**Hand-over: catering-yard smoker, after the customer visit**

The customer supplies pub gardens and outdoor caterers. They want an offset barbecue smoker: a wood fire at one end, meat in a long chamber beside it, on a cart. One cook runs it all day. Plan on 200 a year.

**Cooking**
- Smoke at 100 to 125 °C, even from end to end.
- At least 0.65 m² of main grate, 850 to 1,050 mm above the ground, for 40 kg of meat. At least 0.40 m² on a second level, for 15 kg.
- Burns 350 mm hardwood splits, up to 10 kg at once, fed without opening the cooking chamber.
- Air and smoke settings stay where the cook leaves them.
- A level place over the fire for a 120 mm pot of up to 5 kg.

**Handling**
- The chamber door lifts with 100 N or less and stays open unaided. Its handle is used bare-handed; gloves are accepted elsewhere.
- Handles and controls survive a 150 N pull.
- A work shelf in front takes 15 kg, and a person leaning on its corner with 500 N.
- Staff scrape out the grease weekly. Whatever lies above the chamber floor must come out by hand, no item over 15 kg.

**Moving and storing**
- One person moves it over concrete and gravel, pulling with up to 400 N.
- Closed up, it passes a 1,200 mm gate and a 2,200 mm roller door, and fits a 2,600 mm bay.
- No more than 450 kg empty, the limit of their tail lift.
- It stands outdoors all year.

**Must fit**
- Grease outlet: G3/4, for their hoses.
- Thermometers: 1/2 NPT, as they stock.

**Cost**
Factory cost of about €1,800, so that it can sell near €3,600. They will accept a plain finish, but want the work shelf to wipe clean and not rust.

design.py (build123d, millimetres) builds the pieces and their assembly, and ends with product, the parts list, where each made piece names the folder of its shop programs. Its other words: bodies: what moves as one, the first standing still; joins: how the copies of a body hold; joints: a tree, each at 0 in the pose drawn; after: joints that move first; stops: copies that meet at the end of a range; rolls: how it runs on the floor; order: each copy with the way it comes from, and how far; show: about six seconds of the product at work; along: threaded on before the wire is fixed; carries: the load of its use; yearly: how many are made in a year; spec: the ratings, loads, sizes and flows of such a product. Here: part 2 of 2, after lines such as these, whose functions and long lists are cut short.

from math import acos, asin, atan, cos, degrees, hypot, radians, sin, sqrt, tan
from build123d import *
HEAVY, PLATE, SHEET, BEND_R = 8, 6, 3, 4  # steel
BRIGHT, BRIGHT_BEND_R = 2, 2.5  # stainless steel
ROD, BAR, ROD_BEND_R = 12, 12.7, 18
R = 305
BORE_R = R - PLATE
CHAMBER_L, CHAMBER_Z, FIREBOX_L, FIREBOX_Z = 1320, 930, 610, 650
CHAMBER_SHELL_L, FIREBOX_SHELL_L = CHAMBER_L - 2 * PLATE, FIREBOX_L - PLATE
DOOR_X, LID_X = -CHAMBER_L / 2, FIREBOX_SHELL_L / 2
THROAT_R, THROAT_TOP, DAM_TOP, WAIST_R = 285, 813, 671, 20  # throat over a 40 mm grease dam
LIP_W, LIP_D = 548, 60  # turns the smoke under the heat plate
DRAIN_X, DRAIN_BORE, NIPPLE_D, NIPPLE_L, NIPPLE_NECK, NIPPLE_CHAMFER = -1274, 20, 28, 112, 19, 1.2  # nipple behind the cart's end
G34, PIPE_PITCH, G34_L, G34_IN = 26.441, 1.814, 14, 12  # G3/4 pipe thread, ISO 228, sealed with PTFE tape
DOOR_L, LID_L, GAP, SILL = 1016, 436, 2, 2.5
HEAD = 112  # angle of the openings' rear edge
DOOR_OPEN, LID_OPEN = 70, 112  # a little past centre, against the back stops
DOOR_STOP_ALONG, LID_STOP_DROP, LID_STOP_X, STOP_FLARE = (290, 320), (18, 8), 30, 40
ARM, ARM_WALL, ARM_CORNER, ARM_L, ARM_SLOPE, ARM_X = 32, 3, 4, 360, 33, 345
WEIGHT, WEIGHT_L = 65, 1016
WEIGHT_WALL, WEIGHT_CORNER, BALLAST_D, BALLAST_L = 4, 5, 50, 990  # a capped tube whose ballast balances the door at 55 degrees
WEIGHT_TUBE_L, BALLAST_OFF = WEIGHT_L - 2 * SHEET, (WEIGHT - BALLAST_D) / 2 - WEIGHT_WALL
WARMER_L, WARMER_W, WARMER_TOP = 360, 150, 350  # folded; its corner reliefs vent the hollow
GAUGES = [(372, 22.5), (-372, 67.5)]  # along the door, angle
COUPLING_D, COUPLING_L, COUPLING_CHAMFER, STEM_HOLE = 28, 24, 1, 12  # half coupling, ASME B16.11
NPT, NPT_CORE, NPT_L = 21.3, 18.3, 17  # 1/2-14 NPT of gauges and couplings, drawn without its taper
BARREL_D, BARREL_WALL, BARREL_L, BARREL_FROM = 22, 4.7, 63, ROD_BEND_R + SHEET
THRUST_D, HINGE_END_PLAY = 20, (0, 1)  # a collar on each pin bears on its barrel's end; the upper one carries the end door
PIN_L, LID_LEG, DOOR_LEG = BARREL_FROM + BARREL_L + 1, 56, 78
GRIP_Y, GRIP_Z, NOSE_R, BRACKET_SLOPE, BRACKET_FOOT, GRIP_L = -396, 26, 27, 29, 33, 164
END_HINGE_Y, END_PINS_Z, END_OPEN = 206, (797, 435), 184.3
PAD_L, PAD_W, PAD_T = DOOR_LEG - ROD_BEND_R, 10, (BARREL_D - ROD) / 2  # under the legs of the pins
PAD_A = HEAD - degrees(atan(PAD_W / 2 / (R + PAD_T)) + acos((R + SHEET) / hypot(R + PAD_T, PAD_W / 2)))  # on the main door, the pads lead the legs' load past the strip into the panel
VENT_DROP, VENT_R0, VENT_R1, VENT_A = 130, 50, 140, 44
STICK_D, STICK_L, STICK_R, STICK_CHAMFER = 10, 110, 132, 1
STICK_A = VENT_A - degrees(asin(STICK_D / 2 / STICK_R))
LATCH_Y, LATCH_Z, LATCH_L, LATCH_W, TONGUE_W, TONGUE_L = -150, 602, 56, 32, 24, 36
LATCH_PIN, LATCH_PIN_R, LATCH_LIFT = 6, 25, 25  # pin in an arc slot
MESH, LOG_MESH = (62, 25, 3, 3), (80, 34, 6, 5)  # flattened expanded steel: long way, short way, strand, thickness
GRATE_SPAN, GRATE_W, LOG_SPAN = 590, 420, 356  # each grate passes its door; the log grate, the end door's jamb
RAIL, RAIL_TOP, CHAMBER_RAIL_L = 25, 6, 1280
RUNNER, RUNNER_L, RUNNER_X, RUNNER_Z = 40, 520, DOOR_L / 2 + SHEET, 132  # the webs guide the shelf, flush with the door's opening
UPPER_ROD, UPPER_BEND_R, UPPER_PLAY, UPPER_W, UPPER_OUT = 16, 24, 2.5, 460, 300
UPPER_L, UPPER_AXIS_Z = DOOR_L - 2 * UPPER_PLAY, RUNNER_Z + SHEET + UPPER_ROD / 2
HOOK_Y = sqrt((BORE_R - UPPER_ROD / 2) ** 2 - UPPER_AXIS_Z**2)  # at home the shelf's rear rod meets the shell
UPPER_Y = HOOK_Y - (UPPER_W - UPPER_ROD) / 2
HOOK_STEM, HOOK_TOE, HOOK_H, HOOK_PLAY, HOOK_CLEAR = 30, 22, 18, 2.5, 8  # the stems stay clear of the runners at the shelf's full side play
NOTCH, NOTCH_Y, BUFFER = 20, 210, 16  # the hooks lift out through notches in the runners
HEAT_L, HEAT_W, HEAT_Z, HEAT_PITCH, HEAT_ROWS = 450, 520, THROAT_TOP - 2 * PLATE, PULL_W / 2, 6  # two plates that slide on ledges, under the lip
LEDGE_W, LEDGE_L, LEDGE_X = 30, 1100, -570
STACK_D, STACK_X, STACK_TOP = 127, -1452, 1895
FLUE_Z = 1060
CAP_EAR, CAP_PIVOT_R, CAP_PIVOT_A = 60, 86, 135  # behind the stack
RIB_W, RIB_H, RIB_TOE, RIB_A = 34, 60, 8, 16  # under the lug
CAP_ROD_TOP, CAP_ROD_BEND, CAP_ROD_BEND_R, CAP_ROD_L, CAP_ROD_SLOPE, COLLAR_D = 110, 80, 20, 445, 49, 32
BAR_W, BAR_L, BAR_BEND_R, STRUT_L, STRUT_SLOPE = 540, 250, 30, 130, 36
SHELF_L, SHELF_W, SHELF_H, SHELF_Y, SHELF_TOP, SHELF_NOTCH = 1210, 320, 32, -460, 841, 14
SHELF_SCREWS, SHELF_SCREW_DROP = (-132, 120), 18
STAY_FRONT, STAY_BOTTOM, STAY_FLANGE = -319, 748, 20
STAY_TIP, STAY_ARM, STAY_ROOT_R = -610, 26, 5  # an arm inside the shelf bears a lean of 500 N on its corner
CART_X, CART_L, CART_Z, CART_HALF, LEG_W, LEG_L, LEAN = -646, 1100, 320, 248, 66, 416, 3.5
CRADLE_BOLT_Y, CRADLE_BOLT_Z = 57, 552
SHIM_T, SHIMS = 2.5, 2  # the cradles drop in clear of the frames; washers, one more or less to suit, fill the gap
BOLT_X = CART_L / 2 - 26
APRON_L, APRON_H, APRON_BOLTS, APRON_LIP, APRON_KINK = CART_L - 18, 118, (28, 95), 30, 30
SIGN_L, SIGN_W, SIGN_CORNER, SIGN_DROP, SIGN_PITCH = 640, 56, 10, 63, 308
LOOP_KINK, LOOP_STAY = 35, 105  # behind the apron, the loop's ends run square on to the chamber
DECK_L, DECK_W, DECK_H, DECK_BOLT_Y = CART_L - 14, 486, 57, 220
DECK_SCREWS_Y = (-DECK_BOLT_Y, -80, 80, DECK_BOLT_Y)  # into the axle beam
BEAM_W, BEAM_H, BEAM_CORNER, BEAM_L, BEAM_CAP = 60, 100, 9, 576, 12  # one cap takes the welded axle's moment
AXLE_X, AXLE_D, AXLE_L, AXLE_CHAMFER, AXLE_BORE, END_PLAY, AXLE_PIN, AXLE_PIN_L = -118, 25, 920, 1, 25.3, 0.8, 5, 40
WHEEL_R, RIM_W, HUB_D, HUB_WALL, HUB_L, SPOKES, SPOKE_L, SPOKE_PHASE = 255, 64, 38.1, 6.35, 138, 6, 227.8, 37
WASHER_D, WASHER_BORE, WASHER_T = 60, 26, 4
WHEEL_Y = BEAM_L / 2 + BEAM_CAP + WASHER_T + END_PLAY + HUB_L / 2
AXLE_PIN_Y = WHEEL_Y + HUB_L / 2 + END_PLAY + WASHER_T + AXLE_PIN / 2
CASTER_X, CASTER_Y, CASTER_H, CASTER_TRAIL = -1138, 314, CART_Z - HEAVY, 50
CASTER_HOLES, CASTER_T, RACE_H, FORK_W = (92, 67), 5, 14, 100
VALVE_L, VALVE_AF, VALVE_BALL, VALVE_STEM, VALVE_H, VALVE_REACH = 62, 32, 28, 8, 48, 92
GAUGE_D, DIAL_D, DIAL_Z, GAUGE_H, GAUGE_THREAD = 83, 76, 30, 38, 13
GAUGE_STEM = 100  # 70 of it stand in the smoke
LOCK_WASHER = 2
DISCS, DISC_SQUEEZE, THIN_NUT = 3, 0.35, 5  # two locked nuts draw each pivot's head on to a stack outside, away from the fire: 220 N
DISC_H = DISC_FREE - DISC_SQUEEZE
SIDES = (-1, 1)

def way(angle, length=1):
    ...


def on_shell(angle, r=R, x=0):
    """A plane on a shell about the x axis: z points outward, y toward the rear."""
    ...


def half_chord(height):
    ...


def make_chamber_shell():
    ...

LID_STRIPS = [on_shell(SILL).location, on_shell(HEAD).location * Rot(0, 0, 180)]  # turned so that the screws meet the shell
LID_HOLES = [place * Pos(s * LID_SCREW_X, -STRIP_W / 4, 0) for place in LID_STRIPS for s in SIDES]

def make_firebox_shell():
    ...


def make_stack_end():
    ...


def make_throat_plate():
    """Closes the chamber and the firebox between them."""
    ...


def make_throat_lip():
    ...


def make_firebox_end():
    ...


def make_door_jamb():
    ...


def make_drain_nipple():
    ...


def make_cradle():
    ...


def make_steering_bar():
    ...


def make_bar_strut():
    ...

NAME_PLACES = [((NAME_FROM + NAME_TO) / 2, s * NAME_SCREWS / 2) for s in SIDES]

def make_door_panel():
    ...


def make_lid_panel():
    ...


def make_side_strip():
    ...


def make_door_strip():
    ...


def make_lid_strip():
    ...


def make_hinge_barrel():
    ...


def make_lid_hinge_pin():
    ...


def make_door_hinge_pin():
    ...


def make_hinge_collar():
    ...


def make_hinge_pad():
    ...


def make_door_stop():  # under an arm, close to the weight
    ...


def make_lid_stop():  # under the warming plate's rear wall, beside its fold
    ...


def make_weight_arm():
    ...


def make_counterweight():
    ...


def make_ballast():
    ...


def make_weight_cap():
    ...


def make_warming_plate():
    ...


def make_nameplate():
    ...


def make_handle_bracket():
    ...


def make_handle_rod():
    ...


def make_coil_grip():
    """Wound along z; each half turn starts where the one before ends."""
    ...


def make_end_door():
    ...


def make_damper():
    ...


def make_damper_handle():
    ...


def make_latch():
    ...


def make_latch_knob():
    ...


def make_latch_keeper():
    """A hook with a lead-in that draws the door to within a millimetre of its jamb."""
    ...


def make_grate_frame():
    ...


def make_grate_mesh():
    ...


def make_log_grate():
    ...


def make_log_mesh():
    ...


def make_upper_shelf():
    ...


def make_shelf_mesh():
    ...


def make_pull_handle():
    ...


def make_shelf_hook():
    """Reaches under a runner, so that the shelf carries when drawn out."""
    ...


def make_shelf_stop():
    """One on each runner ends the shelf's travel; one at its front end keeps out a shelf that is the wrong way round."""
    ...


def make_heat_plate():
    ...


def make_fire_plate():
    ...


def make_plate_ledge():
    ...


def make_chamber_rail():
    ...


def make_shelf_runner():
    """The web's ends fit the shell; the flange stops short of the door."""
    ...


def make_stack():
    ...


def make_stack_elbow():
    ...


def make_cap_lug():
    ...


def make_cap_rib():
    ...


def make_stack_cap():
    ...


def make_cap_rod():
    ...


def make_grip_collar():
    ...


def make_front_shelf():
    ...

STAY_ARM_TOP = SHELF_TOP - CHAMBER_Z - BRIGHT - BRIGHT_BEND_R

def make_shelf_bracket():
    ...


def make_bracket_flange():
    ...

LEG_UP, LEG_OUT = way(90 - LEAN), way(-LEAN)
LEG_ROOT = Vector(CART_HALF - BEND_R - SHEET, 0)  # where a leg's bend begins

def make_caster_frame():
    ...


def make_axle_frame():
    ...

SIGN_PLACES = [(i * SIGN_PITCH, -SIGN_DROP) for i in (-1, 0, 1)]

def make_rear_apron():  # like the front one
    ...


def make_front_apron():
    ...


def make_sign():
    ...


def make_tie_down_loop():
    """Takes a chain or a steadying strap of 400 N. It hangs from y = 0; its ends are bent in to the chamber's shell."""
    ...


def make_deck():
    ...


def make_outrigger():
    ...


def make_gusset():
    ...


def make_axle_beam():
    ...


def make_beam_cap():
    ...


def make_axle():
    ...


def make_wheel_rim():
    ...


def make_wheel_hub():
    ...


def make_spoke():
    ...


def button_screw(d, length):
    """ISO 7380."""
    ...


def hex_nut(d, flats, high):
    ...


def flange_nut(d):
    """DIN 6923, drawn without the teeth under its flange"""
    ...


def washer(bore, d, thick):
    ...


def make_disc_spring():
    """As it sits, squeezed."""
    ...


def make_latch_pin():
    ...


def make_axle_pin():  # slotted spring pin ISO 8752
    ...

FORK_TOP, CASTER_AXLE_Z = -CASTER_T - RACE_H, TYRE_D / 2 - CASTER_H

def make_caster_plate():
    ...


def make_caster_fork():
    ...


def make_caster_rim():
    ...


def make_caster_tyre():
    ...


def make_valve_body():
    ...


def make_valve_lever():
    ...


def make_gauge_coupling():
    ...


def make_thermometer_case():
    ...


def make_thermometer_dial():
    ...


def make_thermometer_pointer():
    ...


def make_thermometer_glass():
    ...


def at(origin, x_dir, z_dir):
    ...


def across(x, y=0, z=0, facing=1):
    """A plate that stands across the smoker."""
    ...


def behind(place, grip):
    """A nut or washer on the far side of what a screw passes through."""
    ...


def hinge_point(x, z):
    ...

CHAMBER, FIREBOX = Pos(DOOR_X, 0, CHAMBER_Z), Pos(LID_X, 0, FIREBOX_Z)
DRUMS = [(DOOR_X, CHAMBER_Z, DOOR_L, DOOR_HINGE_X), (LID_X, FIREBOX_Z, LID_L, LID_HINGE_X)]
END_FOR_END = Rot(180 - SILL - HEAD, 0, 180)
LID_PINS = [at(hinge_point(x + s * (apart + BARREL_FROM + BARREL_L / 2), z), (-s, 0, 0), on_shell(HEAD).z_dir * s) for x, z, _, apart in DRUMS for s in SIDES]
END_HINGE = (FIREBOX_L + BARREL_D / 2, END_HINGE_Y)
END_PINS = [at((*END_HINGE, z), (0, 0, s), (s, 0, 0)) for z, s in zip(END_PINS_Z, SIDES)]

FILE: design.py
ARMS = [at((DOOR_X + s * ARM_X, 0, CHAMBER_Z + R), (0, *tuple(way(ARM_SLOPE))[:2]), (1, 0, 0)) for s in SIDES]
PINS = LID_PINS + END_PINS
WEIGHT_AT = CHAMBER * Pos(0, 0, R) * Rot(ARM_SLOPE, 0, 0) * Pos(0, ARM_L + WEIGHT / 2, 0)

GRIPS = [across(x - GRIP_L / 2, GRIP_Y, z + GRIP_Z) for x, z, *_ in DRUMS]
COUPLINGS = [CHAMBER * on_shell(a, x=x).location for x, a in GAUGES]
THERMOMETERS = [place * Pos(0, 0, COUPLING_L) for place in COUPLINGS]
DAMPER, LATCH = across(FIREBOX_SHELL_L - PLATE, 0, FIREBOX_Z - VENT_DROP), across(FIREBOX_L, LATCH_Y, LATCH_Z)
CAP = Pos(STACK_X, 0, STACK_TOP) * Rot(0, 0, CAP_PIVOT_A)
CAP_ROD = at((STACK_X, -CAP_ROD_BEND, STACK_TOP + PLATE + BAR / 2), (0, -1, 0), (1, 0, 0))
CAP_TIP = CAP_ROD * at(way(CAP_ROD_SLOPE, CAP_ROD_L), (0, 0, 1), way(CAP_ROD_SLOPE))
ROD_ENDS = [CAP_TIP, *[end for place in GRIPS for end in (place * Pos(0, 0, GRIP_L + PLATE), behind(place, PLATE))]]
PIVOTS = [CAP * Pos(CAP_PIVOT_R, 0, PLATE), DAMPER * Pos(0, 0, 2 * PLATE), LATCH * Pos(0, 0, PLATE)]
PIVOT_HEADS = [place * Pos(0, 0, DISCS * DISC_H) for place in PIVOTS]
DISC_SEATS = [Pos(0, 0, (i + i % 2) * DISC_H) * Rot(180 * i, 0, 0) for i in range(DISCS)]  # in series
RAIL_Y = half_chord(RAIL - RAIL_TOP)
GRATES = [CHAMBER * Pos(i * (GRATE_W + GAP), 0, RAIL_TOP + ROD / 2) for i in (-1, 0, 1)]
LOG_GRATE = FIREBOX * Pos(0, 0, -sqrt((BORE_R - ROD / 2) ** 2 - ((LOG_SPAN - ROD) / 2) ** 2)) * Rot(0, 0, 90)
UPPER, UPPER_Z = CHAMBER * Pos(0, UPPER_Y, UPPER_AXIS_Z) * Rot(0, 0, 90), CHAMBER_Z + RUNNER_Z + SHEET
STOPS_Y = (HOOK_Y - UPPER_OUT - PLATE / 2, PLATE - RUNNER_L / 2)
HEAT_PLATES = [Pos(-PLATE + HEAT_L / 2 - i * (HEAT_L + GAP), 0, HEAT_Z) for i in (1, 2)]
LEDGE_Y = half_chord(CHAMBER_Z - HEAT_Z + PLATE) - LEDGE_W / 2
PULLS = [UPPER * Pos(-UPPER_W / 2, 0, 0), *[place * Pos(0, 0, PLATE) * Rot(0, 90, 0) for place in HEAT_PLATES]]
STAY_X = SHELF_L / 2 - BRIGHT  # the brackets' outer faces
VALVE = at((DRAIN_X, 0, CHAMBER_Z - R - NIPPLE_L + G34_IN - VALVE_L / 2), (0, 0, -1), (0, -1, 0))
SHELF_BOLTS = [across(DOOR_X + s * SHELF_L / 2, SHELF_Y + y, SHELF_TOP - SHELF_SCREW_DROP, s) for s in SIDES for y in SHELF_SCREWS]
LEG_TOP = LEG_ROOT + LEG_UP * LEG_L + LEG_OUT * (BEND_R + SHEET)
APRONS = [at((CART_X, s * LEG_TOP.X, CART_Z + LEG_TOP.Y), (-s, 0, 0), (0, s * LEG_OUT.X, LEG_OUT.Y)) for s in SIDES]
LOOP_AT = on_shell(270 + LOOP_KINK, R + LOOP_STAY).origin + (CART_X, 0, CHAMBER_Z)
CASTERS = [Pos(CASTER_X, s * CASTER_Y, CASTER_H) for s in SIDES]
CASTER_WHEELS = [place * Pos(CASTER_TRAIL, 0, CASTER_AXLE_Z) * Rot(90, 0, 0) for place in CASTERS]
WHEELS = [at((AXLE_X, s * WHEEL_Y, WHEEL_R), (0, 1, 0), (0, 0, 1)) for s in SIDES]
DECK_SCREWS = [Pos(CART_X + BOLT_X, y, CART_Z + SHEET) for y in DECK_SCREWS_Y]
LID_SCREWS = [FIREBOX * hole * Pos(0, 0, SHEET) for hole in LID_HOLES]
BOLTS = [  # head's seat, grip: 1-2 deck, 3-10 casters, 11-14 cradles, 15-22 aprons
    *[(Pos(CART_X - BOLT_X, s * DECK_BOLT_Y, CART_Z + SHEET), HEAVY + SHEET) for s in SIDES],
    *[(place * hole * Pos(0, 0, HEAVY), HEAVY + CASTER_T) for place in CASTERS for hole in GridLocations(*CASTER_HOLES, 2, 2).local_locations],
    *[(across(CART_X + e * CART_L / 2, s * CRADLE_BOLT_Y, CRADLE_BOLT_Z, e), SHEET + SHIMS * SHIM_T + PLATE) for e in SIDES for s in SIDES],
    *[(place * Pos(s * BOLT_X, -drop, SHEET), 2 * SHEET) for place in APRONS for s in SIDES for drop in APRON_BOLTS]]
SEATS = [place for place, _ in BOLTS]


def placed(places, piece):
    return [place * piece for place in places]


if __name__ == "__main__":
    long_bolt, small_screw = button_screw(10, 30), button_screw(3, 6)
    assembly = Compound(children=[
        CHAMBER * make_chamber_shell(),  # Chamber shell-1
        across(-CHAMBER_L, 0, CHAMBER_Z) * make_stack_end(),  # Stack end-1
        across(-PLATE, 0, CHAMBER_Z) * make_throat_plate(),  # Throat plate-1
        Pos(-PLATE - LIP_D / 2, 0, THROAT_TOP) * make_throat_lip(),  # Throat lip-1
        FIREBOX * make_firebox_shell(),  # Firebox shell-1
        across(FIREBOX_SHELL_L, 0, FIREBOX_Z) * make_firebox_end(),  # Firebox end-1
        across(FIREBOX_SHELL_L - SHEET, 0, FIREBOX_Z) * make_door_jamb(),  # Door jamb-1
        *placed([at((DOOR_X - s * CHAMBER_RAIL_L / 2, s * RAIL_Y, CHAMBER_Z + RAIL_TOP), (s, 0, 0), (0, 0, -1)) for s in SIDES], make_chamber_rail()),  # Chamber rail
        *placed([across(DOOR_X + s * RUNNER_X, 0, CHAMBER_Z + RUNNER_Z, -s) for s in SIDES], make_shelf_runner()),  # Shelf runner
        *placed([at((DOOR_X + s * (RUNNER_X - RUNNER + NOTCH / 2), y, CHAMBER_Z + RUNNER_Z - BUFFER / 2), (1, 0, 0), (0, -1, 0)) for s in SIDES for y in STOPS_Y], make_shelf_stop()),  # Shelf stop
        *placed([Pos(LEDGE_X, s * LEDGE_Y, HEAT_Z - PLATE) for s in SIDES], make_plate_ledge()),  # Plate ledge
        at((STACK_X, 0, FLUE_Z), (1, 0, 0), (0, -1, 0)) * make_stack_elbow(),  # Stack elbow-1
        at((STACK_X, 0, FLUE_Z), (0, 0, 1), (0, 1, 0)) * make_stack(),  # Stack-1
        CAP * Pos(0, 0, -PLATE) * make_cap_lug(),  # Cap lug-1
        *placed([CAP * Rot(0, 0, s * RIB_A) * at((STACK_D / 2, SHEET / 2, -PLATE), (1, 0, 0), (0, -1, 0)) for s in SIDES], make_cap_rib()),  # Cap rib

        Pos(DRAIN_X, 0, CHAMBER_Z - R - NIPPLE_L) * make_drain_nipple(),  # Drain nipple-1
        *placed([across(CART_X + s * (CART_L / 2 - SHEET - SHIMS * SHIM_T), 0, CHAMBER_Z, -s) for s in SIDES], make_cradle()),  # Cradle
        Pos(-CHAMBER_L, 0, CHAMBER_Z) * make_steering_bar(),  # Steering bar-1
        *placed([at((-CHAMBER_L, s * BAR_W / 2, CHAMBER_Z - BAR / 2 - way(STRUT_SLOPE, STRUT_L).Y), (-1, 0, tan(radians(STRUT_SLOPE))), (0, 1, 0)) for s in SIDES], make_bar_strut()),  # Bar strut
        *placed([across(DOOR_X + s * (STAY_X - HEAVY / 2) - HEAVY / 2, 0, CHAMBER_Z) for s in SIDES], make_shelf_bracket()),  # Shelf bracket
        *placed([Pos(DOOR_X + s * (STAY_X - STAY_FLANGE / 2), STAY_FRONT - SHEET / 2, STAY_BOTTOM) for s in SIDES], make_bracket_flange()),  # Bracket flange
        Pos(DOOR_X, SHELF_Y, SHELF_TOP) * make_front_shelf(),  # Front shelf-1
        *placed([place * Pos(BARREL_FROM + play, 0, 0) for place, play in zip(PINS, HINGE_END_PLAY * 3)], make_hinge_barrel()),  # Hinge barrel
        *placed([place * Pos(ROD_BEND_R, 0, 0) * Rot(0, 90, 0) for place in PINS], make_hinge_collar()),  # Hinge collar
        *placed([across(DOOR_X + s * ARM_X - PLATE / 2, 0, CHAMBER_Z) for s in SIDES], make_door_stop()),  # Door stop
        *placed([across(LID_X + s * LID_STOP_X - PLATE / 2, 0, FIREBOX_Z) for s in SIDES], make_lid_stop()),  # Lid stop
        CHAMBER * make_door_panel(),  # Door panel-1

        FIREBOX * make_lid_panel(),  # Lid panel-1
        *placed([Pos(x + s * length / 2, 0, z) * turn for x, z, length, _ in DRUMS for s, turn in zip(SIDES, (END_FOR_END, Pos()))], make_side_strip()),  # Side strip
        *placed([CHAMBER * on_shell(a).location for a in (SILL, HEAD)], make_door_strip()),  # Door strip
        *placed([FIREBOX * place for place in LID_STRIPS], make_lid_strip()),  # Lid strip
        *placed(LID_PINS[:2] + END_PINS, make_door_hinge_pin()),  # Door hinge pin
        *placed(LID_PINS[2:], make_lid_hinge_pin()),  # Lid hinge pin
        *placed(ARMS, make_weight_arm()),  # Weight arm
        WEIGHT_AT * Pos(-WEIGHT_TUBE_L / 2, 0, 0) * make_counterweight(),  # Counterweight-1
        WEIGHT_AT * Pos(-BALLAST_L / 2, -BALLAST_OFF, -BALLAST_OFF) * make_ballast(),  # Ballast-1
        *placed([WEIGHT_AT * across(s * WEIGHT_TUBE_L / 2, facing=s) for s in SIDES], make_weight_cap()),  # Weight cap
        FIREBOX * Pos(0, 0, WARMER_TOP) * make_warming_plate(),  # Warming plate-1
        *placed([across(x + s * (GRIP_L + PLATE) / 2 - PLATE / 2, 0, z) for x, z, *_ in DRUMS for s in SIDES], make_handle_bracket()),  # Handle bracket
        *placed(GRIPS, make_handle_rod()),  # Handle rod
        *placed([*GRIPS, CAP_TIP * Pos(0, 0, -GRIP_L)], make_coil_grip()),  # Coil grip
        CHAMBER * make_nameplate(),  # Nameplate-1
        *placed(COUPLINGS, make_gauge_coupling()),  # Gauge coupling
        *placed(THERMOMETERS, make_thermometer_case()),  # Thermometer case
        *placed([place * Pos(0, 0, DIAL_Z) for place in THERMOMETERS], make_thermometer_dial()),  # Thermometer dial
        *placed([place * Pos(0, 0, DIAL_Z + 1) for place in THERMOMETERS], make_thermometer_pointer()),  # Thermometer pointer
        *placed([place * Pos(0, 0, GAUGE_H - 3) for place in THERMOMETERS], make_thermometer_glass()),  # Thermometer glass
        across(FIREBOX_SHELL_L, 0, FIREBOX_Z) * make_end_door(),  # End door-1
        *placed([across(FIREBOX_L, END_HINGE_Y - DOOR_LEG + PAD_L / 2, z) for z in END_PINS_Z], make_hinge_pad()),  # Hinge pad
        *placed([CHAMBER * on_shell(PAD_A, x=place.position.X - DOOR_X).location for place in LID_PINS[:2]], make_hinge_pad()),  # Hinge pad
        DAMPER * make_damper(),  # Damper-1
        DAMPER * Pos(way(90 + STICK_A, STICK_R)) * make_damper_handle(),  # Damper handle-1
        LATCH * make_latch(),  # Latch-1
        LATCH * Pos(-LATCH_L, 0, PLATE) * make_latch_knob(),  # Latch knob-1
        LATCH * Pos(-LATCH_PIN_R, 0, -PLATE) * make_latch_pin(),  # Latch pin-1
        at((FIREBOX_L, LATCH_Y - LATCH_L, LATCH_Z - TONGUE_L), (1, 0, 0), (0, -1, 0)) * make_latch_keeper(),  # Latch keeper-1
        CAP * make_stack_cap(),  # Stack cap-1
        CAP_ROD * make_cap_rod(),  # Cap rod-1
        CAP_TIP * Pos(0, 0, -GRIP_L - SHEET) * make_grip_collar(),  # Grip collar-1
        HEAT_PLATES[0] * make_fire_plate(),  # Fire plate-1
        HEAT_PLATES[1] * make_heat_plate(),  # Heat plate-1
        *placed(GRATES, make_grate_frame()),  # Grate frame
        *placed([place * Pos(0, 0, ROD / 2) for place in GRATES], make_grate_mesh()),  # Grate mesh
        LOG_GRATE * make_log_grate(),  # Log grate-1
        LOG_GRATE * Pos(0, 0, ROD / 2) * make_log_mesh(),  # Log mesh-1
        UPPER * make_upper_shelf(),  # Upper shelf-1
        UPPER * Pos(0, 0, UPPER_ROD / 2) * make_shelf_mesh(),  # Shelf mesh-1
        *placed([at((DOOR_X + s * (RUNNER_X - RUNNER - HOOK_CLEAR - HOOK_STEM), HOOK_Y + s * PLATE / 2, UPPER_Z), (s, 0, 0), (0, -s, 0)) for s in SIDES], make_shelf_hook()),  # Shelf hook
        *placed(PULLS, make_pull_handle()),  # Pull handle
        VALVE * make_valve_body(),  # Valve body-1
        VALVE * make_valve_lever(),  # Valve lever-1
        across(CART_X - CART_L / 2, 0, CART_Z) * make_caster_frame(),  # Caster frame-1
        across(CART_X + CART_L / 2, 0, CART_Z, -1) * make_axle_frame(),  # Axle frame-1
        Pos(CASTER_X, 0, CASTER_H) * make_outrigger(),  # Outrigger-1
        *placed([across(CASTER_X - s * PLATE / 2, s * (LEG_TOP.X - LEG_TOP.Y * tan(radians(LEAN))), CART_Z, s) for s in SIDES], make_gusset()),  # Gusset
        at((AXLE_X, -BEAM_L / 2, CART_Z - BEAM_H / 2), (0, 1, 0), (0, 0, 1)) * make_axle_beam(),  # Axle beam-1
        *placed([at((AXLE_X, s * BEAM_L / 2, CART_Z - BEAM_H / 2), (-s, 0, 0), (0, s, 0)) for s in SIDES], make_beam_cap()),  # Beam cap
        Pos(CART_X, 0, CART_Z) * make_deck(),  # Deck-1
        APRONS[0] * make_front_apron(),  # Front apron-1
        APRONS[1] * make_rear_apron(),  # Rear apron-1
        APRONS[0] * Pos(0, -SIGN_DROP, SHEET) * make_sign(),  # Sign-1
        at(LOOP_AT, (-1, 0, 0), (0, 1, 0)) * make_tie_down_loop(),  # Tie down loop-1
        Pos(AXLE_X, 0, WHEEL_R) * make_axle(),  # Axle-1
        *placed(WHEELS, make_wheel_rim()),  # Wheel rim
        *placed([place * Pos(-HUB_L / 2, 0, 0) for place in WHEELS], make_wheel_hub()),  # Wheel hub
        *placed([place * Rot(-SPOKE_PHASE - i * 360 / SPOKES, 0, 0) * Rot(0, 0, -90) * Pos(HUB_D / 2, 0, 0) for place in WHEELS for i in range(SPOKES)], make_spoke()),  # Spoke
        *placed([at((AXLE_X, s * y, WHEEL_R), (1, 0, 0), (0, s, 0)) for y in (BEAM_L / 2 + BEAM_CAP, WHEEL_Y + HUB_L / 2 + END_PLAY) for s in SIDES], washer(WASHER_BORE, WASHER_D, WASHER_T)),  # Axle washer
        *placed([Pos(AXLE_X, s * AXLE_PIN_Y, WHEEL_R + AXLE_PIN_L / 2) for s in SIDES], make_axle_pin()),  # Axle pin
        *placed(CASTERS, make_caster_plate()),  # Caster plate
        *placed(CASTERS, make_caster_fork()),  # Caster fork
        *placed(CASTER_WHEELS, make_caster_rim()),  # Caster rim
        *placed(CASTER_WHEELS, make_caster_tyre()),  # Caster tyre
        *placed(SEATS[:10], button_screw(10, 25)),  # Bolt
        *placed(SEATS[10:14], long_bolt),  # Cradle bolt
        *placed([behind(place, SHEET + i * SHIM_T) for place in SEATS[10:14] for i in range(SHIMS)], washer(10.5, 30, SHIM_T)),  # Cradle shim
        *placed(SEATS[14:], button_screw(10, 20)),  # Apron bolt
        *placed([behind(*seat) for seat in BOLTS], flange_nut(10)),  # Nut
        *placed(DECK_SCREWS, button_screw(6, 12)),  # Deck screw
        *placed(LID_SCREWS, button_screw(6, 12)),  # Lid screw
        *placed(PIVOT_HEADS[:2], long_bolt),  # Pivot bolt
        PIVOT_HEADS[2] * long_bolt,  # Latch bolt-1
        *placed([place * seat for place in PIVOTS for seat in DISC_SEATS], make_disc_spring()),  # Disc spring
        *placed([behind(place, 2 * PLATE + i * THIN_NUT) for i in range(2) for place in PIVOTS], hex_nut(10, 16, THIN_NUT)),  # Lock nut
        *placed(ROD_ENDS, washer(8.7, 16.6, LOCK_WASHER)),  # Rod washer
        *placed([place * Pos(0, 0, LOCK_WASHER) for place in ROD_ENDS], button_screw(8, 16)),  # Rod screw
        *placed(SHELF_BOLTS, button_screw(6, 20)),  # Shelf screw
        *placed([behind(place, BRIGHT + HEAVY) for place in SHELF_BOLTS], flange_nut(6)),  # Shelf nut
        *placed([CHAMBER * on_shell(a, R + BRIGHT, x).location for a, x in NAME_PLACES], small_screw),  # Sign screw
        *placed([APRONS[0] * Pos(x, y, SHEET + BRIGHT) for x, y in SIGN_PLACES], small_screw),  # Sign screw
    ])


def copies(name, first, last=None):
    return [f"{name}-{i}" for i in range(first, (last or first) + 1)]


def welds(base, *others):
    """MIG fillet and butt welds."""
    return [[other, base, "weld"] for other in others]


def put(names, direction=None, travel=60, **more):
    names = [names] if isinstance(names, str) else names
    return {"put": names, **({"from": list(direction), "travel": travel} if direction else {}), **more}


def outward(place):
    return tuple(Plane(place).z_dir)


def fitted(name, places, first=1, travel=40):
    """Each copy comes in along its own axis."""
    return [put(f"{name}-{i}", outward(place), travel) for i, place in enumerate(places, first)]


def hinge(name, on, point, axis, limits=None, **more):
    return {"name": name, "type": "hinge", "on": on, "moves": name, "at": list(point), "axis": list(axis), **({"range": limits} if limits else {}), **more}


def made(names, material, finish, **more):
    return {name: {"folder": name.lower().replace(" ", "_"), "material": material, "finish": finish, **more} for name in names.split(", ")}


def thread(male, d, pitch, start, end):
    return [{"male": male, "d": d, "pitch": pitch, "from": list(start), "to": list(end)}]


UP, DOWN, LEFT, RIGHT, FRONT, BACK = (0, 0, 1), (0, 0, -1), (-1, 0, 0), (1, 0, 0), (0, -1, 0), (0, 1, 0)
STEEL, STRONG, STAINLESS, SPRING_WIRE = "mild steel S235", "structural steel S355", "stainless steel 304", "stainless spring steel 301"
BLACK = "#2b2c2e paint"  # rated to 650 C
CASTER = "pneumatic swivel caster 4.10/3.50-4 with foot brake, top plate 115 x 100, 135 kg"
BALL_VALVE = "ball valve G3/4, female, lever, DN 20, 30 bar"
THERMOMETER = "bimetal thermometer, 76 dial, 1/2 NPT, stem 100, 10 to 288 C"
DOOR_HINGE = tuple(hinge_point(DOOR_X, CHAMBER_Z))
OVER_LID = tuple(on_shell((SILL + HEAD) / 2).z_dir)
THROUGH_LID = [(-LID_X, 0, 0), (0, 0, VENT_DROP), tuple(Vector(OVER_LID) * 2 * R)]
UNDER = [(0, 0, -90), (0, -700, 0)]  # from the cradles out between deck and apron
CAP_ROD_WAY = outward(CAP_TIP)

PIECES = {  # the large plates' edges are deburred by hand, which their plans leave out
    **made("Chamber shell, Firebox shell, Door panel, Lid panel", STEEL, BLACK, inside="oiled steel"),

    **made("Stack end, Throat plate, Firebox end, Stack elbow, Stack, Cap rib, Drain nipple, Cradle, Bar strut, Hinge barrel, Hinge collar, Bracket flange, "
           "Door stop, Lid stop, Side strip, Door strip, Lid strip, Weight arm, Counterweight, Weight cap, Warming plate, Handle bracket, End door, "
           "Hinge pad, Damper, Latch, Latch knob, Latch keeper, Grip collar, Caster frame, Axle frame, Outrigger, Gusset, Axle beam, Beam cap, Deck, "
           "Front apron, Rear apron, Wheel hub", STEEL, BLACK),
    **made("Lid hinge pin, Door hinge pin, Cap lug, Stack cap, Cap rod, Steering bar, Shelf bracket, Tie down loop, Axle, Wheel rim, Spoke", STRONG, BLACK),
    **made("Throat lip, Door jamb, Chamber rail, Plate ledge, Shelf runner, Shelf stop, Heat plate, Fire plate, Pull handle, Grate frame, "
           "Upper shelf, Shelf hook, Log grate, Ballast", STEEL, "oiled steel"),  # the fire side of the ends and the end door is oiled like these
    **{name: {"bought": "flattened expanded steel {} x {} x {} x {}, bare, sheared to size".format(*mesh), "material": STEEL, "finish": "oiled steel"}
       for name, mesh in (("Grate mesh", MESH), ("Shelf mesh", MESH), ("Log mesh", LOG_MESH))},
    **made("Front shelf, Sign, Nameplate, Handle rod", STAINLESS, "stainless steel"),
    **made("Damper handle", STAINLESS, BLACK),  # stainless, to conduct less heat
    **made("Coil grip", SPRING_WIRE, "stainless steel"),
    **{name: {"bought": size, "finish": "stainless steel"} for name, size in {  # deck and sign screws are set with thread locker, which no join names
        "Pivot bolt": "ISO7380 M10x30", "Lock nut": "ISO4035 M10", "Rod screw": "ISO7380 M8x16",
        "Shelf screw": "ISO7380 M6x20", "Deck screw": "ISO7380 M6x12", "Lid screw": "ISO7380 M6x12", "Sign screw": "ISO7380 M3x6"}.items()},
    "Rod washer": {"bought": "wedge-locking washer pair M8, wide, 8.7 x 16.6 x 2", "material": "stainless steel 316", "finish": "stainless steel"},
    "Bolt": {"bought": "ISO7380 M10x25", "finish": "zinc steel"},
    "Cradle bolt": {"bought": "ISO7380 M10x30", "finish": "zinc steel"},
    "Cradle shim": {"bought": "large or penny washer ISO7093 M10, 30 x 2.5, zinc steel", "material": "steel", "finish": "zinc steel"},
    "Disc spring": {"bought": "disc spring DIN 2093 C, 20 x 10.2 x 0.5, 254 N, stainless 17-7 PH for 350 C", "material": "stainless spring steel",
                    "finish": "stainless steel", "flexible": True},
    "Apron bolt": {"bought": "ISO7380 M10x20", "finish": "zinc steel"},
    **{name: {"bought": f"serrated flange nut M{d}, class 8, zinc plated, DIN 6923", "material": "steel, class 8", "finish": "zinc steel",
              "threads": thread(False, d, pitch, (0, 0, 0), (0, 0, d))} for name, d, pitch in (("Nut", 10, 1.5), ("Shelf nut", 6, 1))},
    "Latch bolt": {"bought": "ISO7380 M10x30", "finish": "blackened steel"},
    "Latch pin": {"bought": "ISO2338 6x12", "material": STAINLESS, "finish": "stainless steel"},
    "Axle washer": {"bought": "large plain washer 26 x 60 x 4", "material": "steel", "finish": "zinc steel"},
    "Axle pin": {"bought": "slotted spring pin ISO 8752 5 x 40, heavy duty, 17.54 kN", "material": "spring steel", "finish": "oiled spring steel"},
    "Caster plate": {"bought": CASTER, "material": "steel", "finish": "zinc steel", "grams": 650},
    "Caster fork": {"bought": CASTER, "material": "steel", "finish": "zinc steel", "grams": 1550},
    "Caster rim": {"bought": CASTER, "material": "steel", "finish": "black paint", "grams": 900},
    "Caster tyre": {"bought": CASTER, "material": "rubber", "finish": "black rubber", "grams": 1050},
    "Valve body": {"bought": BALL_VALVE, "material": "brass", "finish": "brass", "grams": 260,
                   "threads": [t for s in SIDES for t in thread(False, G34, PIPE_PITCH, (s * VALVE_L / 2, 0, 0), (s * (VALVE_L / 2 - G34_L), 0, 0))]},
    "Valve lever": {"bought": BALL_VALVE, "material": "steel", "finish": "#2a62c8 paint", "grams": 70},

    "Gauge coupling": {"bought": "weld-on half coupling 1/2 NPT, 28 x 24, bare steel", "material": STEEL, "finish": BLACK,
                       "threads": thread(False, NPT, PIPE_PITCH, (0, 0, COUPLING_L), (0, 0, COUPLING_L - NPT_L))},
    "Thermometer case": {"bought": THERMOMETER, "material": STAINLESS, "finish": "stainless steel", "grams": 170,
                         "threads": thread(True, NPT, PIPE_PITCH, (0, 0, 0), (0, 0, -GAUGE_THREAD))},
    "Thermometer dial": {"bought": THERMOMETER, "material": "aluminium", "finish": "white paint"},
    "Thermometer pointer": {"bought": THERMOMETER, "material": "aluminium", "finish": "black paint"},
    "Thermometer glass": {"bought": THERMOMETER, "material": "glass", "finish": "clear"},
}
PIECES["Drain nipple"]["threads"] = thread(True, G34, PIPE_PITCH, (0, 0, 0), (0, 0, G34_L))

DOOR = ["Door panel-1", "Counterweight-1", "Ballast-1", "Nameplate-1", "Handle rod-1", "Coil grip-1", *copies("Rod washer", 2, 3), *copies("Rod screw", 2, 3), *copies("Hinge pad", 3, 4),
        *[c for name in ("Side strip", "Door strip", "Door hinge pin", "Hinge collar", "Weight arm", "Weight cap", "Handle bracket", "Gauge coupling",
                         "Thermometer case", "Thermometer dial", "Thermometer glass", "Sign screw") for c in copies(name, 1, 2)]]
LID = ["Lid panel-1", "Warming plate-1", "Handle rod-2", "Coil grip-2", *copies("Lid strip", 1, 2), *copies("Lid hinge pin", 1, 2), *copies("Rod washer", 4, 5), *copies("Rod screw", 4, 5),
       *[c for name in ("Side strip", "Hinge collar", "Handle bracket") for c in copies(name, 3, 4)]]
DOOR_ASIDE, LID_ASIDE = ({name: [0, 0, 4 * R] for name in names} for names in ([*DOOR, *copies("Thermometer pointer", 1, 2)], LID))
PIN_NAMES = [*copies("Door hinge pin", 1, 2), *copies("Lid hinge pin", 1, 2), *copies("Door hinge pin", 3, 4)]


def lid_steps(i, panel_name, strip_name, *pads):
    """Welds up the main door (i = 0) or the firebox lid (i = 1)."""
    return [put(panel_name), put(copies("Side strip", 2 * i + 1, 2 * i + 2), OVER_LID),
            *[put(f"{strip_name}-{k}", tuple(on_shell(a).z_dir)) for k, a in ((1, SILL), (2, HEAD))], *[put(pad, UP) for pad in pads],
            *[put(f"@pin {2 * i + k}", tuple(on_shell(HEAD).z_dir)) for k in (1, 2)], put(copies("Handle bracket", 2 * i + 1, 2 * i + 2), FRONT)]


def hung(group, first, away):
    """A door is laid on its seat; its two barrels are slid over the pins and welded where they lie."""
    return [put(group, away, 200), *[put(f"Hinge barrel-{i}", path=[tuple(Plane(PINS[i - 1]).x_dir * (BARREL_L + 5)), tuple(Vector(away) * 200)]) for i in (first, first + 1)]]


def handle_steps(i):
    ends = ROD_ENDS[2 * i + 1:2 * i + 3]
    return [{"group": f"grip {i}", "steps": [put(f"Handle rod-{i + 1}"), put(f"Coil grip-{i + 1}", RIGHT, GRIP_L + 10)]}, put(f"@grip {i}", FRONT),
            *fitted("Rod washer", ends, 2 * i + 2), *fitted("Rod screw", ends, 2 * i + 2)]


def pivot_steps(i, bolt_name, *moves, **more):
    return [*fitted("Disc spring", [PIVOTS[i]] * DISCS, DISCS * i + 1), put(bolt_name, outward(PIVOTS[i]), 40),
            *[put(f"Lock nut-{k}", path=moves, **more) for k in (i + 1, i + 4)]]


def bolts(first, last):
    return fitted("Bolt", SEATS[first - 1:last], first, 30)


def nuts(first, last, travel=18, *further):
    """The nuts of these bolts, and their further way out from under the cart."""
    return [put(f"Nut-{i}", path=[tuple(Vector(outward(SEATS[i - 1])) * -travel), *further]) for i in range(first, last + 1)]


def laid_in(name, aside, *moves):
    return put(name, path=[*map(list, moves), [0, -2 * R - 100, 0]], aside=aside)


product = {
    "name": "Cart-mounted offset barbecue smoker",
    "yearly": 200,
    "pieces": PIECES,
    "bodies": {
        "frame": ["Chamber shell-1"],
        "door": DOOR,
        "end door": ["End door-1", *copies("Hinge pad", 1, 2), *copies("Door hinge pin", 3, 4), *copies("Hinge collar", 5, 6), "Pivot bolt-2", "Latch bolt-1",
                     *copies("Disc spring", DISCS + 1, 3 * DISCS), *copies("Lock nut", 2, 3), *copies("Lock nut", 5, 6)],
        "damper": ["Damper-1", "Damper handle-1"],
        "latch": ["Latch-1", "Latch knob-1", "Latch pin-1"],
        "cap": ["Stack cap-1", "Cap rod-1", "Grip collar-1", "Coil grip-3", "Rod washer-1", "Rod screw-1"],
        "upper shelf": ["Upper shelf-1", "Shelf mesh-1", "Pull handle-1", *copies("Shelf hook", 1, 2)],
        "valve": ["Valve lever-1"],
        **{f"pointer {i}": [f"Thermometer pointer-{i}"] for i in (1, 2)},
        **{f"wheel {i}": [f"Wheel hub-{i}", f"Wheel rim-{i}", *copies("Spoke", SPOKES * (i - 1) + 1, SPOKES * i)] for i in (1, 2)},
        **{f"swivel {i}": [f"Caster fork-{i}"] for i in (1, 2)},
        **{f"caster wheel {i}": [f"Caster rim-{i}", f"Caster tyre-{i}"] for i in (1, 2)},
    },
    "joins": [  # the butt seams that close shells, rims and grate frames belong to their plans
        *welds("Chamber shell-1", "Stack end-1", "Throat plate-1", "Drain nipple-1",  # cradles on their inner side only, runners on their outer
               *[c for name in ("Chamber rail", "Plate ledge", "Shelf runner", "Cradle", "Shelf bracket", "Hinge barrel", "Door stop") for c in copies(name, 1, 2)]),
        *welds("Throat plate-1", "Throat lip-1", "Firebox shell-1"),
        *welds("Firebox shell-1", "Firebox end-1", *copies("Lid stop", 1, 2), *copies("Hinge barrel", 3, 4)),
        *welds("Firebox end-1", "Door jamb-1", "Latch keeper-1", *copies("Hinge barrel", 5, 6)),
        *welds("Stack end-1", "Stack elbow-1", "Steering bar-1", *copies("Bar strut", 1, 2)),
        *welds("Steering bar-1", *copies("Bar strut", 1, 2)),
        *welds("Stack-1", "Stack elbow-1", "Cap lug-1", *copies("Cap rib", 1, 2)),
        *welds("Cap lug-1", *copies("Cap rib", 1, 2)),
        *[w for i in (1, 2) for w in welds(f"Shelf runner-{i}", *copies("Shelf stop", 2 * i - 1, 2 * i)) + welds(f"Shelf bracket-{i}", f"Bracket flange-{i}")],
        *[w for i, pin in enumerate(PIN_NAMES, 1) for w in welds(pin, f"Hinge collar-{i}")],  # on the side of the bend
        *welds("Door panel-1", *[c for name in ("Side strip", "Door strip", "Weight arm", "Handle bracket", "Gauge coupling") for c in copies(name, 1, 2)]),
        *welds("Door strip-2", *copies("Door hinge pin", 1, 2)),  # under the pins, the rear strips are welded along both edges of their lap
        *welds("Counterweight-1", "Ballast-1", *copies("Weight cap", 1, 2), *copies("Weight arm", 1, 2)),  # 3 mm of each seam stay open underneath, as a vent
        *welds("Lid panel-1", "Warming plate-1", *copies("Side strip", 3, 4), *copies("Lid strip", 1, 2), *copies("Handle bracket", 3, 4)),
        *welds("Lid strip-2", *copies("Lid hinge pin", 1, 2)),
        *[w for i in (1, 2) for w in welds(f"Hinge pad-{i}", "End door-1", f"Door hinge pin-{i + 2}") + welds(f"Hinge pad-{i + 2}", "Door panel-1", f"Door hinge pin-{i}")],
        *welds("Damper-1", "Damper handle-1"),
        *welds("Latch-1", "Latch knob-1", "Latch pin-1"),
        *welds("Cap rod-1", "Stack cap-1", "Grip collar-1"),
        *welds("Upper shelf-1", "Shelf mesh-1", "Pull handle-1", *copies("Shelf hook", 1, 2)),
        *[w for i in range(1, 4) for w in welds(f"Grate frame-{i}", f"Grate mesh-{i}")],
        *welds("Log grate-1", "Log mesh-1"), *welds("Fire plate-1", "Pull handle-2"), *welds("Heat plate-1", "Pull handle-3"),
        *welds("Outrigger-1", "Caster frame-1", *copies("Gusset", 1, 2)),
        *welds("Caster frame-1", *copies("Gusset", 1, 2)),
        *welds("Axle beam-1", "Axle frame-1", *copies("Beam cap", 1, 2)),
        *welds("Beam cap-1", "Axle-1"),  # on the cap's inner face, so that the washer sits flat; the hubs run on bare, greased ends
        *welds("Chamber shell-1", "Tie down loop-1"),  # all round each end
        *[w for i in (1, 2) for part in ("hub", "rim") for w in welds(f"Wheel {part}-{i}", *copies("Spoke", SPOKES * (i - 1) + 1, SPOKES * i))],
        *[[name, "Axle-1", "press"] for name in copies("Axle pin", 1, 2)],
        *[[plate, ledge, "rests"] for plate in ("Fire plate-1", "Heat plate-1") for ledge in copies("Plate ledge", 1, 2)],
        ["Log grate-1", "Firebox shell-1", "rests"],
        *[[grate_name, rail, "rests"] for grate_name in copies("Grate frame", 1, 3) for rail in copies("Chamber rail", 1, 2)],
    ],
    "joints": [
        hinge("door", "frame", DOOR_HINGE, LEFT, [0, DOOR_OPEN], holds_by="hand"),  # the door lies on either stop by its weight
        hinge("end door", "frame", (*END_HINGE, FIREBOX_Z), UP, [0, END_OPEN], after={"latch": LATCH_LIFT}),
        hinge("latch", "end door", LATCH.position, LEFT, [0, LATCH_LIFT], holds_by=["Latch-1", "End door-1"]),
        hinge("damper", "end door", DAMPER.position, LEFT, [0, 2 * STICK_A], holds_by=["Damper-1", "End door-1"]),
        hinge("cap", "frame", PIVOTS[0].position, UP, holds_by=["Stack cap-1", "Cap lug-1"]),
        hinge("valve", "frame", VALVE.position, BACK, [0, 90], holds_by=["Valve lever-1", "Valve body-1"]),
        {"name": "upper shelf", "type": "slide", "on": "frame", "moves": "upper shelf", "at": [DOOR_X, UPPER_Y, UPPER_Z], "axis": list(FRONT), "range": [0, UPPER_OUT],
         "after": {"door": DOOR_OPEN}},
        *[hinge(f"pointer {i}", "door", place.position, -Vector(outward(place)), [0, 270], holds_by="load") for i, place in enumerate(THERMOMETERS, 1)],
        *[hinge(f"wheel {i}", "frame", place.position, BACK) for i, place in enumerate(WHEELS, 1)],
        *[hinge(f"swivel {i}", "frame", place.position, UP) for i, place in enumerate(CASTERS, 1)],
        *[hinge(f"caster wheel {i}", f"swivel {i}", place.position, BACK) for i, place in enumerate(CASTER_WHEELS, 1)],
    ],
    "stops": [{"joint": joint, "at": angle, "between": [first, second]} for joint, angle, first, second in (
        ("door", 0, "Door strip-1", "Chamber shell-1"), ("door", DOOR_OPEN, "Weight arm-1", "Door stop-1"),
        ("end door", 0, "End door-1", "Door jamb-1"), ("end door", END_OPEN, "Door hinge pin-3", "Firebox end-1"),
        ("latch", 0, "Latch-1", "Latch keeper-1"), ("latch", LATCH_LIFT, "Latch pin-1", "End door-1"),
        ("damper", 0, "Damper handle-1", "End door-1"), ("damper", 2 * STICK_A, "Damper handle-1", "End door-1"),
        ("upper shelf", 0, "Upper shelf-1", "Chamber shell-1"), ("upper shelf", UPPER_OUT, "Shelf hook-1", "Shelf stop-1"))],
    "rolls": {"along": list(RIGHT), "wheels": [*[[f"wheel {i}", f"Wheel rim-{i}"] for i in (1, 2)], *[[f"caster wheel {i}", f"Caster tyre-{i}"] for i in (1, 2)]]},  # the casters have foot brakes; on a slope it is chocked as well
    "order": [  # each weldment is painted before anything is screwed to it; the steps leave the painting out
        *[{"group": f"runner {i}", "steps": [put(f"Shelf runner-{i}"), put(copies("Shelf stop", 2 * i - 1, 2 * i), DOWN)]} for i in (1, 2)],
        *[{"group": f"bracket {i}", "steps": [put(f"Shelf bracket-{i}"), put(f"Bracket flange-{i}", DOWN, 80)]} for i in (1, 2)],
        *[{"group": f"pin {i}", "steps": [put(pin), put(f"Hinge collar-{i}", tuple(Plane(place).x_dir), PIN_L)]} for i, (pin, place) in enumerate(zip(PIN_NAMES, PINS), 1)],
        {"group": "fire end", "steps": [put("Firebox end-1"), put("Door jamb-1", LEFT), put("Latch keeper-1", RIGHT)]},
        {"group": "throat", "steps": [put("Throat plate-1"), put("Throat lip-1", LEFT)]},
        {"group": "chimney", "steps": [put("Stack-1"), put("Stack elbow-1", RIGHT), put("Cap lug-1", UP), put(copies("Cap rib", 1, 2), tuple(way(CAP_PIVOT_A)))]},
        {"group": "firebox", "steps": [put("Firebox shell-1"), put("@fire end", RIGHT)]},
        {"group": "end door", "steps": [put("End door-1"), put(copies("Hinge pad", 1, 2), RIGHT), put("@pin 5", RIGHT), put("@pin 6", RIGHT)]},
        {"group": "damper", "steps": [put("Damper-1"), put("Damper handle-1", RIGHT)]},
        {"group": "latch", "steps": [put("Latch-1"), put("Latch pin-1", LEFT), put("Latch knob-1", RIGHT)]},
        {"group": "cap", "steps": [put("Stack cap-1"), put("Cap rod-1", UP), put("Grip collar-1", CAP_ROD_WAY, GRIP_L + 20), put("Coil grip-3", CAP_ROD_WAY, GRIP_L + 10),
                                   put("Rod washer-1", CAP_ROD_WAY), put("Rod screw-1", CAP_ROD_WAY)]},
        {"group": "weight", "steps": [put("Counterweight-1"), put("Ballast-1", RIGHT, WEIGHT_L), put("Weight cap-1", LEFT), put("Weight cap-2", RIGHT)]},
        {"group": "door", "steps": [*lid_steps(0, "Door panel-1", "Door strip", *copies("Hinge pad", 3, 4)), *fitted("Gauge coupling", COUPLINGS), put(copies("Weight arm", 1, 2), UP), put("@weight", BACK, 100)]},
        {"group": "lid", "steps": [*lid_steps(1, "Lid panel-1", "Lid strip"), put("Warming plate-1", UP)]},
        {"group": "upper shelf", "steps": [put("Upper shelf-1"), put(copies("Shelf hook", 1, 2), DOWN), put("Pull handle-1", FRONT), put("Shelf mesh-1", UP)]},
        *[{"group": group, "steps": [put(first), put(second, UP)]} for group, first, second in (
            *[(f"grate {i}", f"Grate frame-{i}", f"Grate mesh-{i}") for i in range(1, 4)], ("log grate", "Log grate-1", "Log mesh-1"),
            ("fire plate", "Fire plate-1", "Pull handle-2"), ("heat plate", "Heat plate-1", "Pull handle-3"))],
        {"group": "body", "steps": [
            put("Chamber shell-1"), put(copies("Plate ledge", 1, 2), RIGHT, CHAMBER_L), put(copies("Chamber rail", 1, 2), LEFT, CHAMBER_L),
            put("@runner 1", LEFT, 200), put("@runner 2", RIGHT, 200),
            put("@throat", RIGHT, 100), put("Stack end-1", LEFT), put("@firebox", RIGHT), put("@chimney", LEFT), put("Steering bar-1", LEFT, 300),
            put(copies("Bar strut", 1, 2), (-1, 0, -1)), put(["Drain nipple-1", "Tie down loop-1", *copies("Cradle", 1, 2)], DOWN, 100), put("@bracket 1", FRONT, 100), put("@bracket 2", FRONT, 100),
            *hung("@door", 1, OVER_LID), *hung("@lid", 3, OVER_LID), *hung("@end door", 5, RIGHT), put([*copies("Door stop", 1, 2), *copies("Lid stop", 1, 2)], BACK, 150)]},
        {"group": "caster end", "steps": [put("Outrigger-1"), put("Caster frame-1", UP), put("Gusset-1", FRONT, 130), put("Gusset-2", BACK, 130)]},
        {"group": "axle", "steps": [put("Axle-1"), put("Beam cap-1", FRONT, 200)]},
        {"group": "wheel end", "steps": [put("Axle beam-1"), put("@axle", FRONT, AXLE_L), put("Beam cap-2", BACK, 200), put("Axle frame-1", UP)]},
        {"group": "front apron", "steps": [put("Front apron-1"), put("Sign-1", FRONT), put(copies("Sign screw", 3, 5), outward(APRONS[0]))]},
        *[{"group": f"wheel {i}", "steps": [put(f"Wheel hub-{i}"), put(copies("Spoke", SPOKES * (i - 1) + 1, SPOKES * i), FRONT, 100), put(f"Wheel rim-{i}", FRONT, 120)]} for i in (1, 2)],
        put("@caster end"), put("Deck-1", RIGHT, 150), put("@wheel end", RIGHT, 150), *bolts(1, 2), *nuts(1, 2), *fitted("Deck screw", DECK_SCREWS),
        put("@front apron", FRONT), put("Rear apron-1", BACK), *fitted("Apron bolt", SEATS[14:], travel=30), *nuts(15, 22),
        *[put([f"Caster {part}-{i}" for part in ("plate", "fork", "rim", "tyre")], DOWN) for i in (1, 2)],
        put([f"Nut-{i}" for i in (3, 4, 7, 8)], LEFT, 40), put([f"Nut-{i}" for i in (5, 6, 9, 10)], RIGHT, 40), *bolts(3, 10),
        *[put(name, side, 200) for i, side in ((1, FRONT), (2, BACK)) for name in (f"Axle washer-{i}", f"@wheel {i}", f"Axle washer-{i + 2}")],
        put(copies("Axle pin", 1, 2), UP, 50),
        put("@body", UP, 500),
        *[put(f"Cradle shim-{SHIMS * k + i + 1}", path=[UNDER[0], tuple(Vector(outward(place)) * -400), UNDER[1]]) for k, place in enumerate(SEATS[10:14]) for i in range(SHIMS)],
        *fitted("Cradle bolt", SEATS[10:14], travel=35), *nuts(11, 14, 400, *UNDER),
        put(["Valve body-1", "Valve lever-1"], DOWN, 30),
        put("Front shelf-1", FRONT, SHELF_W + 20), *fitted("Shelf screw", SHELF_BOLTS),
        *[put(f"Shelf nut-{i}", path=[tuple(Vector(outward(place)) * -40), (0, 0, -40), (0, -SHELF_W, 0)]) for i, place in enumerate(SHELF_BOLTS, 1)],
        *handle_steps(0), *handle_steps(1), put("Nameplate-1", OVER_LID), put(copies("Sign screw", 1, 2), tuple(on_shell(NAME_PLACES[0][0]).z_dir)),
        *[put([f"Thermometer {part}-{i}" for part in ("case", "dial", "pointer", "glass")], outward(place), GAUGE_STEM + 20) for i, place in enumerate(THERMOMETERS, 1)],
        put("@cap", UP), *pivot_steps(0, "Pivot bolt-1", (0, 0, -25), (-80, 80, 0)),
        put("@damper", path=THROUGH_LID, aside=LID_ASIDE), *pivot_steps(1, "Pivot bolt-2", *THROUGH_LID, aside=LID_ASIDE),
        put("@latch", turn={"at": list(LATCH.position), "axis": list(LEFT), "angle": LATCH_LIFT - 1}, path=[[60, 0, 0]]), *pivot_steps(2, "Latch bolt-1", *THROUGH_LID, aside=LID_ASIDE),
        laid_in("@log grate", LID_ASIDE, (0, 0, 270)), *fitted("Lid screw", LID_SCREWS),
        laid_in("@fire plate", DOOR_ASIDE, (-HEAT_L / 2, 0, 0), (0, 0, 150)), laid_in("@heat plate", DOOR_ASIDE, (0, 0, 150)),
        *[laid_in(f"@grate {i}", DOOR_ASIDE, (s * GRATE_W, 0, 10)) for i, s in ((1, 1), (3, -1), (2, 0))],

        laid_in("@upper shelf", DOOR_ASIDE, (0, NOTCH_Y - HOOK_Y, 0), (0, 0, NOTCH)),
    ],
    "show": [
        {"move": {"roll": -250}, "seconds": 0.8},
        {"move": {"damper": 2 * STICK_A, "cap": -60, "latch": LATCH_LIFT, "valve": 90}, "seconds": 0.8},
        {"move": {"end door": 100}, "seconds": 1},
        {"move": {"end door": 0}, "seconds": 0.8},
        {"move": {"latch": 0, "pointer 1": 110, "pointer 2": 110}, "seconds": 0.5},
        {"move": {"door": DOOR_OPEN}, "seconds": 1},
        {"move": {"upper shelf": UPPER_OUT}, "seconds": 0.6},
        {"move": {"upper shelf": 0}, "seconds": 0.5},
        {"move": {"door": 0}, "seconds": 0.8},
    ],
    "carries": [{"on": copies("Grate mesh", 1, 3), "newtons": 400}, {"on": ["Shelf mesh-1"], "newtons": 150}, {"on": ["Front shelf-1"], "newtons": 150},
                {"on": ["Log mesh-1"], "newtons": 100}],
    "spec": {
        "size": [2285, 1080, 1914], "grams": 405000,
        "mates": [["Drain nipple-1", "G3/4"], ["Gauge coupling-1", "1/2 NPT"]],
        "loads": [{"on": "Steering bar-1", "newtons": 400, "way": list(LEFT)},
                  {"on": "Shelf bracket-1", "newtons": 500, "way": list(DOWN), "at": [DOOR_X - STAY_X, STAY_TIP, CHAMBER_Z + STAY_ARM_TOP]},
                  {"on": "Handle bracket-3", "newtons": 150, "way": list(UP)},  # on the screwed lid
                  *[{"joint": joint, "newtons": 150} for joint in ("door", "end door", "damper")]],
        "hot": {"Log grate-1": 600, "Log mesh-1": 600},
        "flows": [
            {"of": "air", "bar": 0.00004, "in": [FIREBOX_SHELL_L, 0, FIREBOX_Z - VENT_DROP + (VENT_R0 + VENT_R1) / 2], "out": [STACK_X, 0, STACK_TOP - 20], "open": {"damper": 2 * STICK_A, "cap": 180}, "bore": 120},
            {"of": "grease", "bar": 0.01, "in": [DRAIN_X, 0, CHAMBER_Z - R - 30], "out": list(VALVE.position - (0, 0, VALVE_L / 2 - 10)), "open": {"valve": 0}, "shut": {"valve": 90}, "bore": 18}],
    },
}
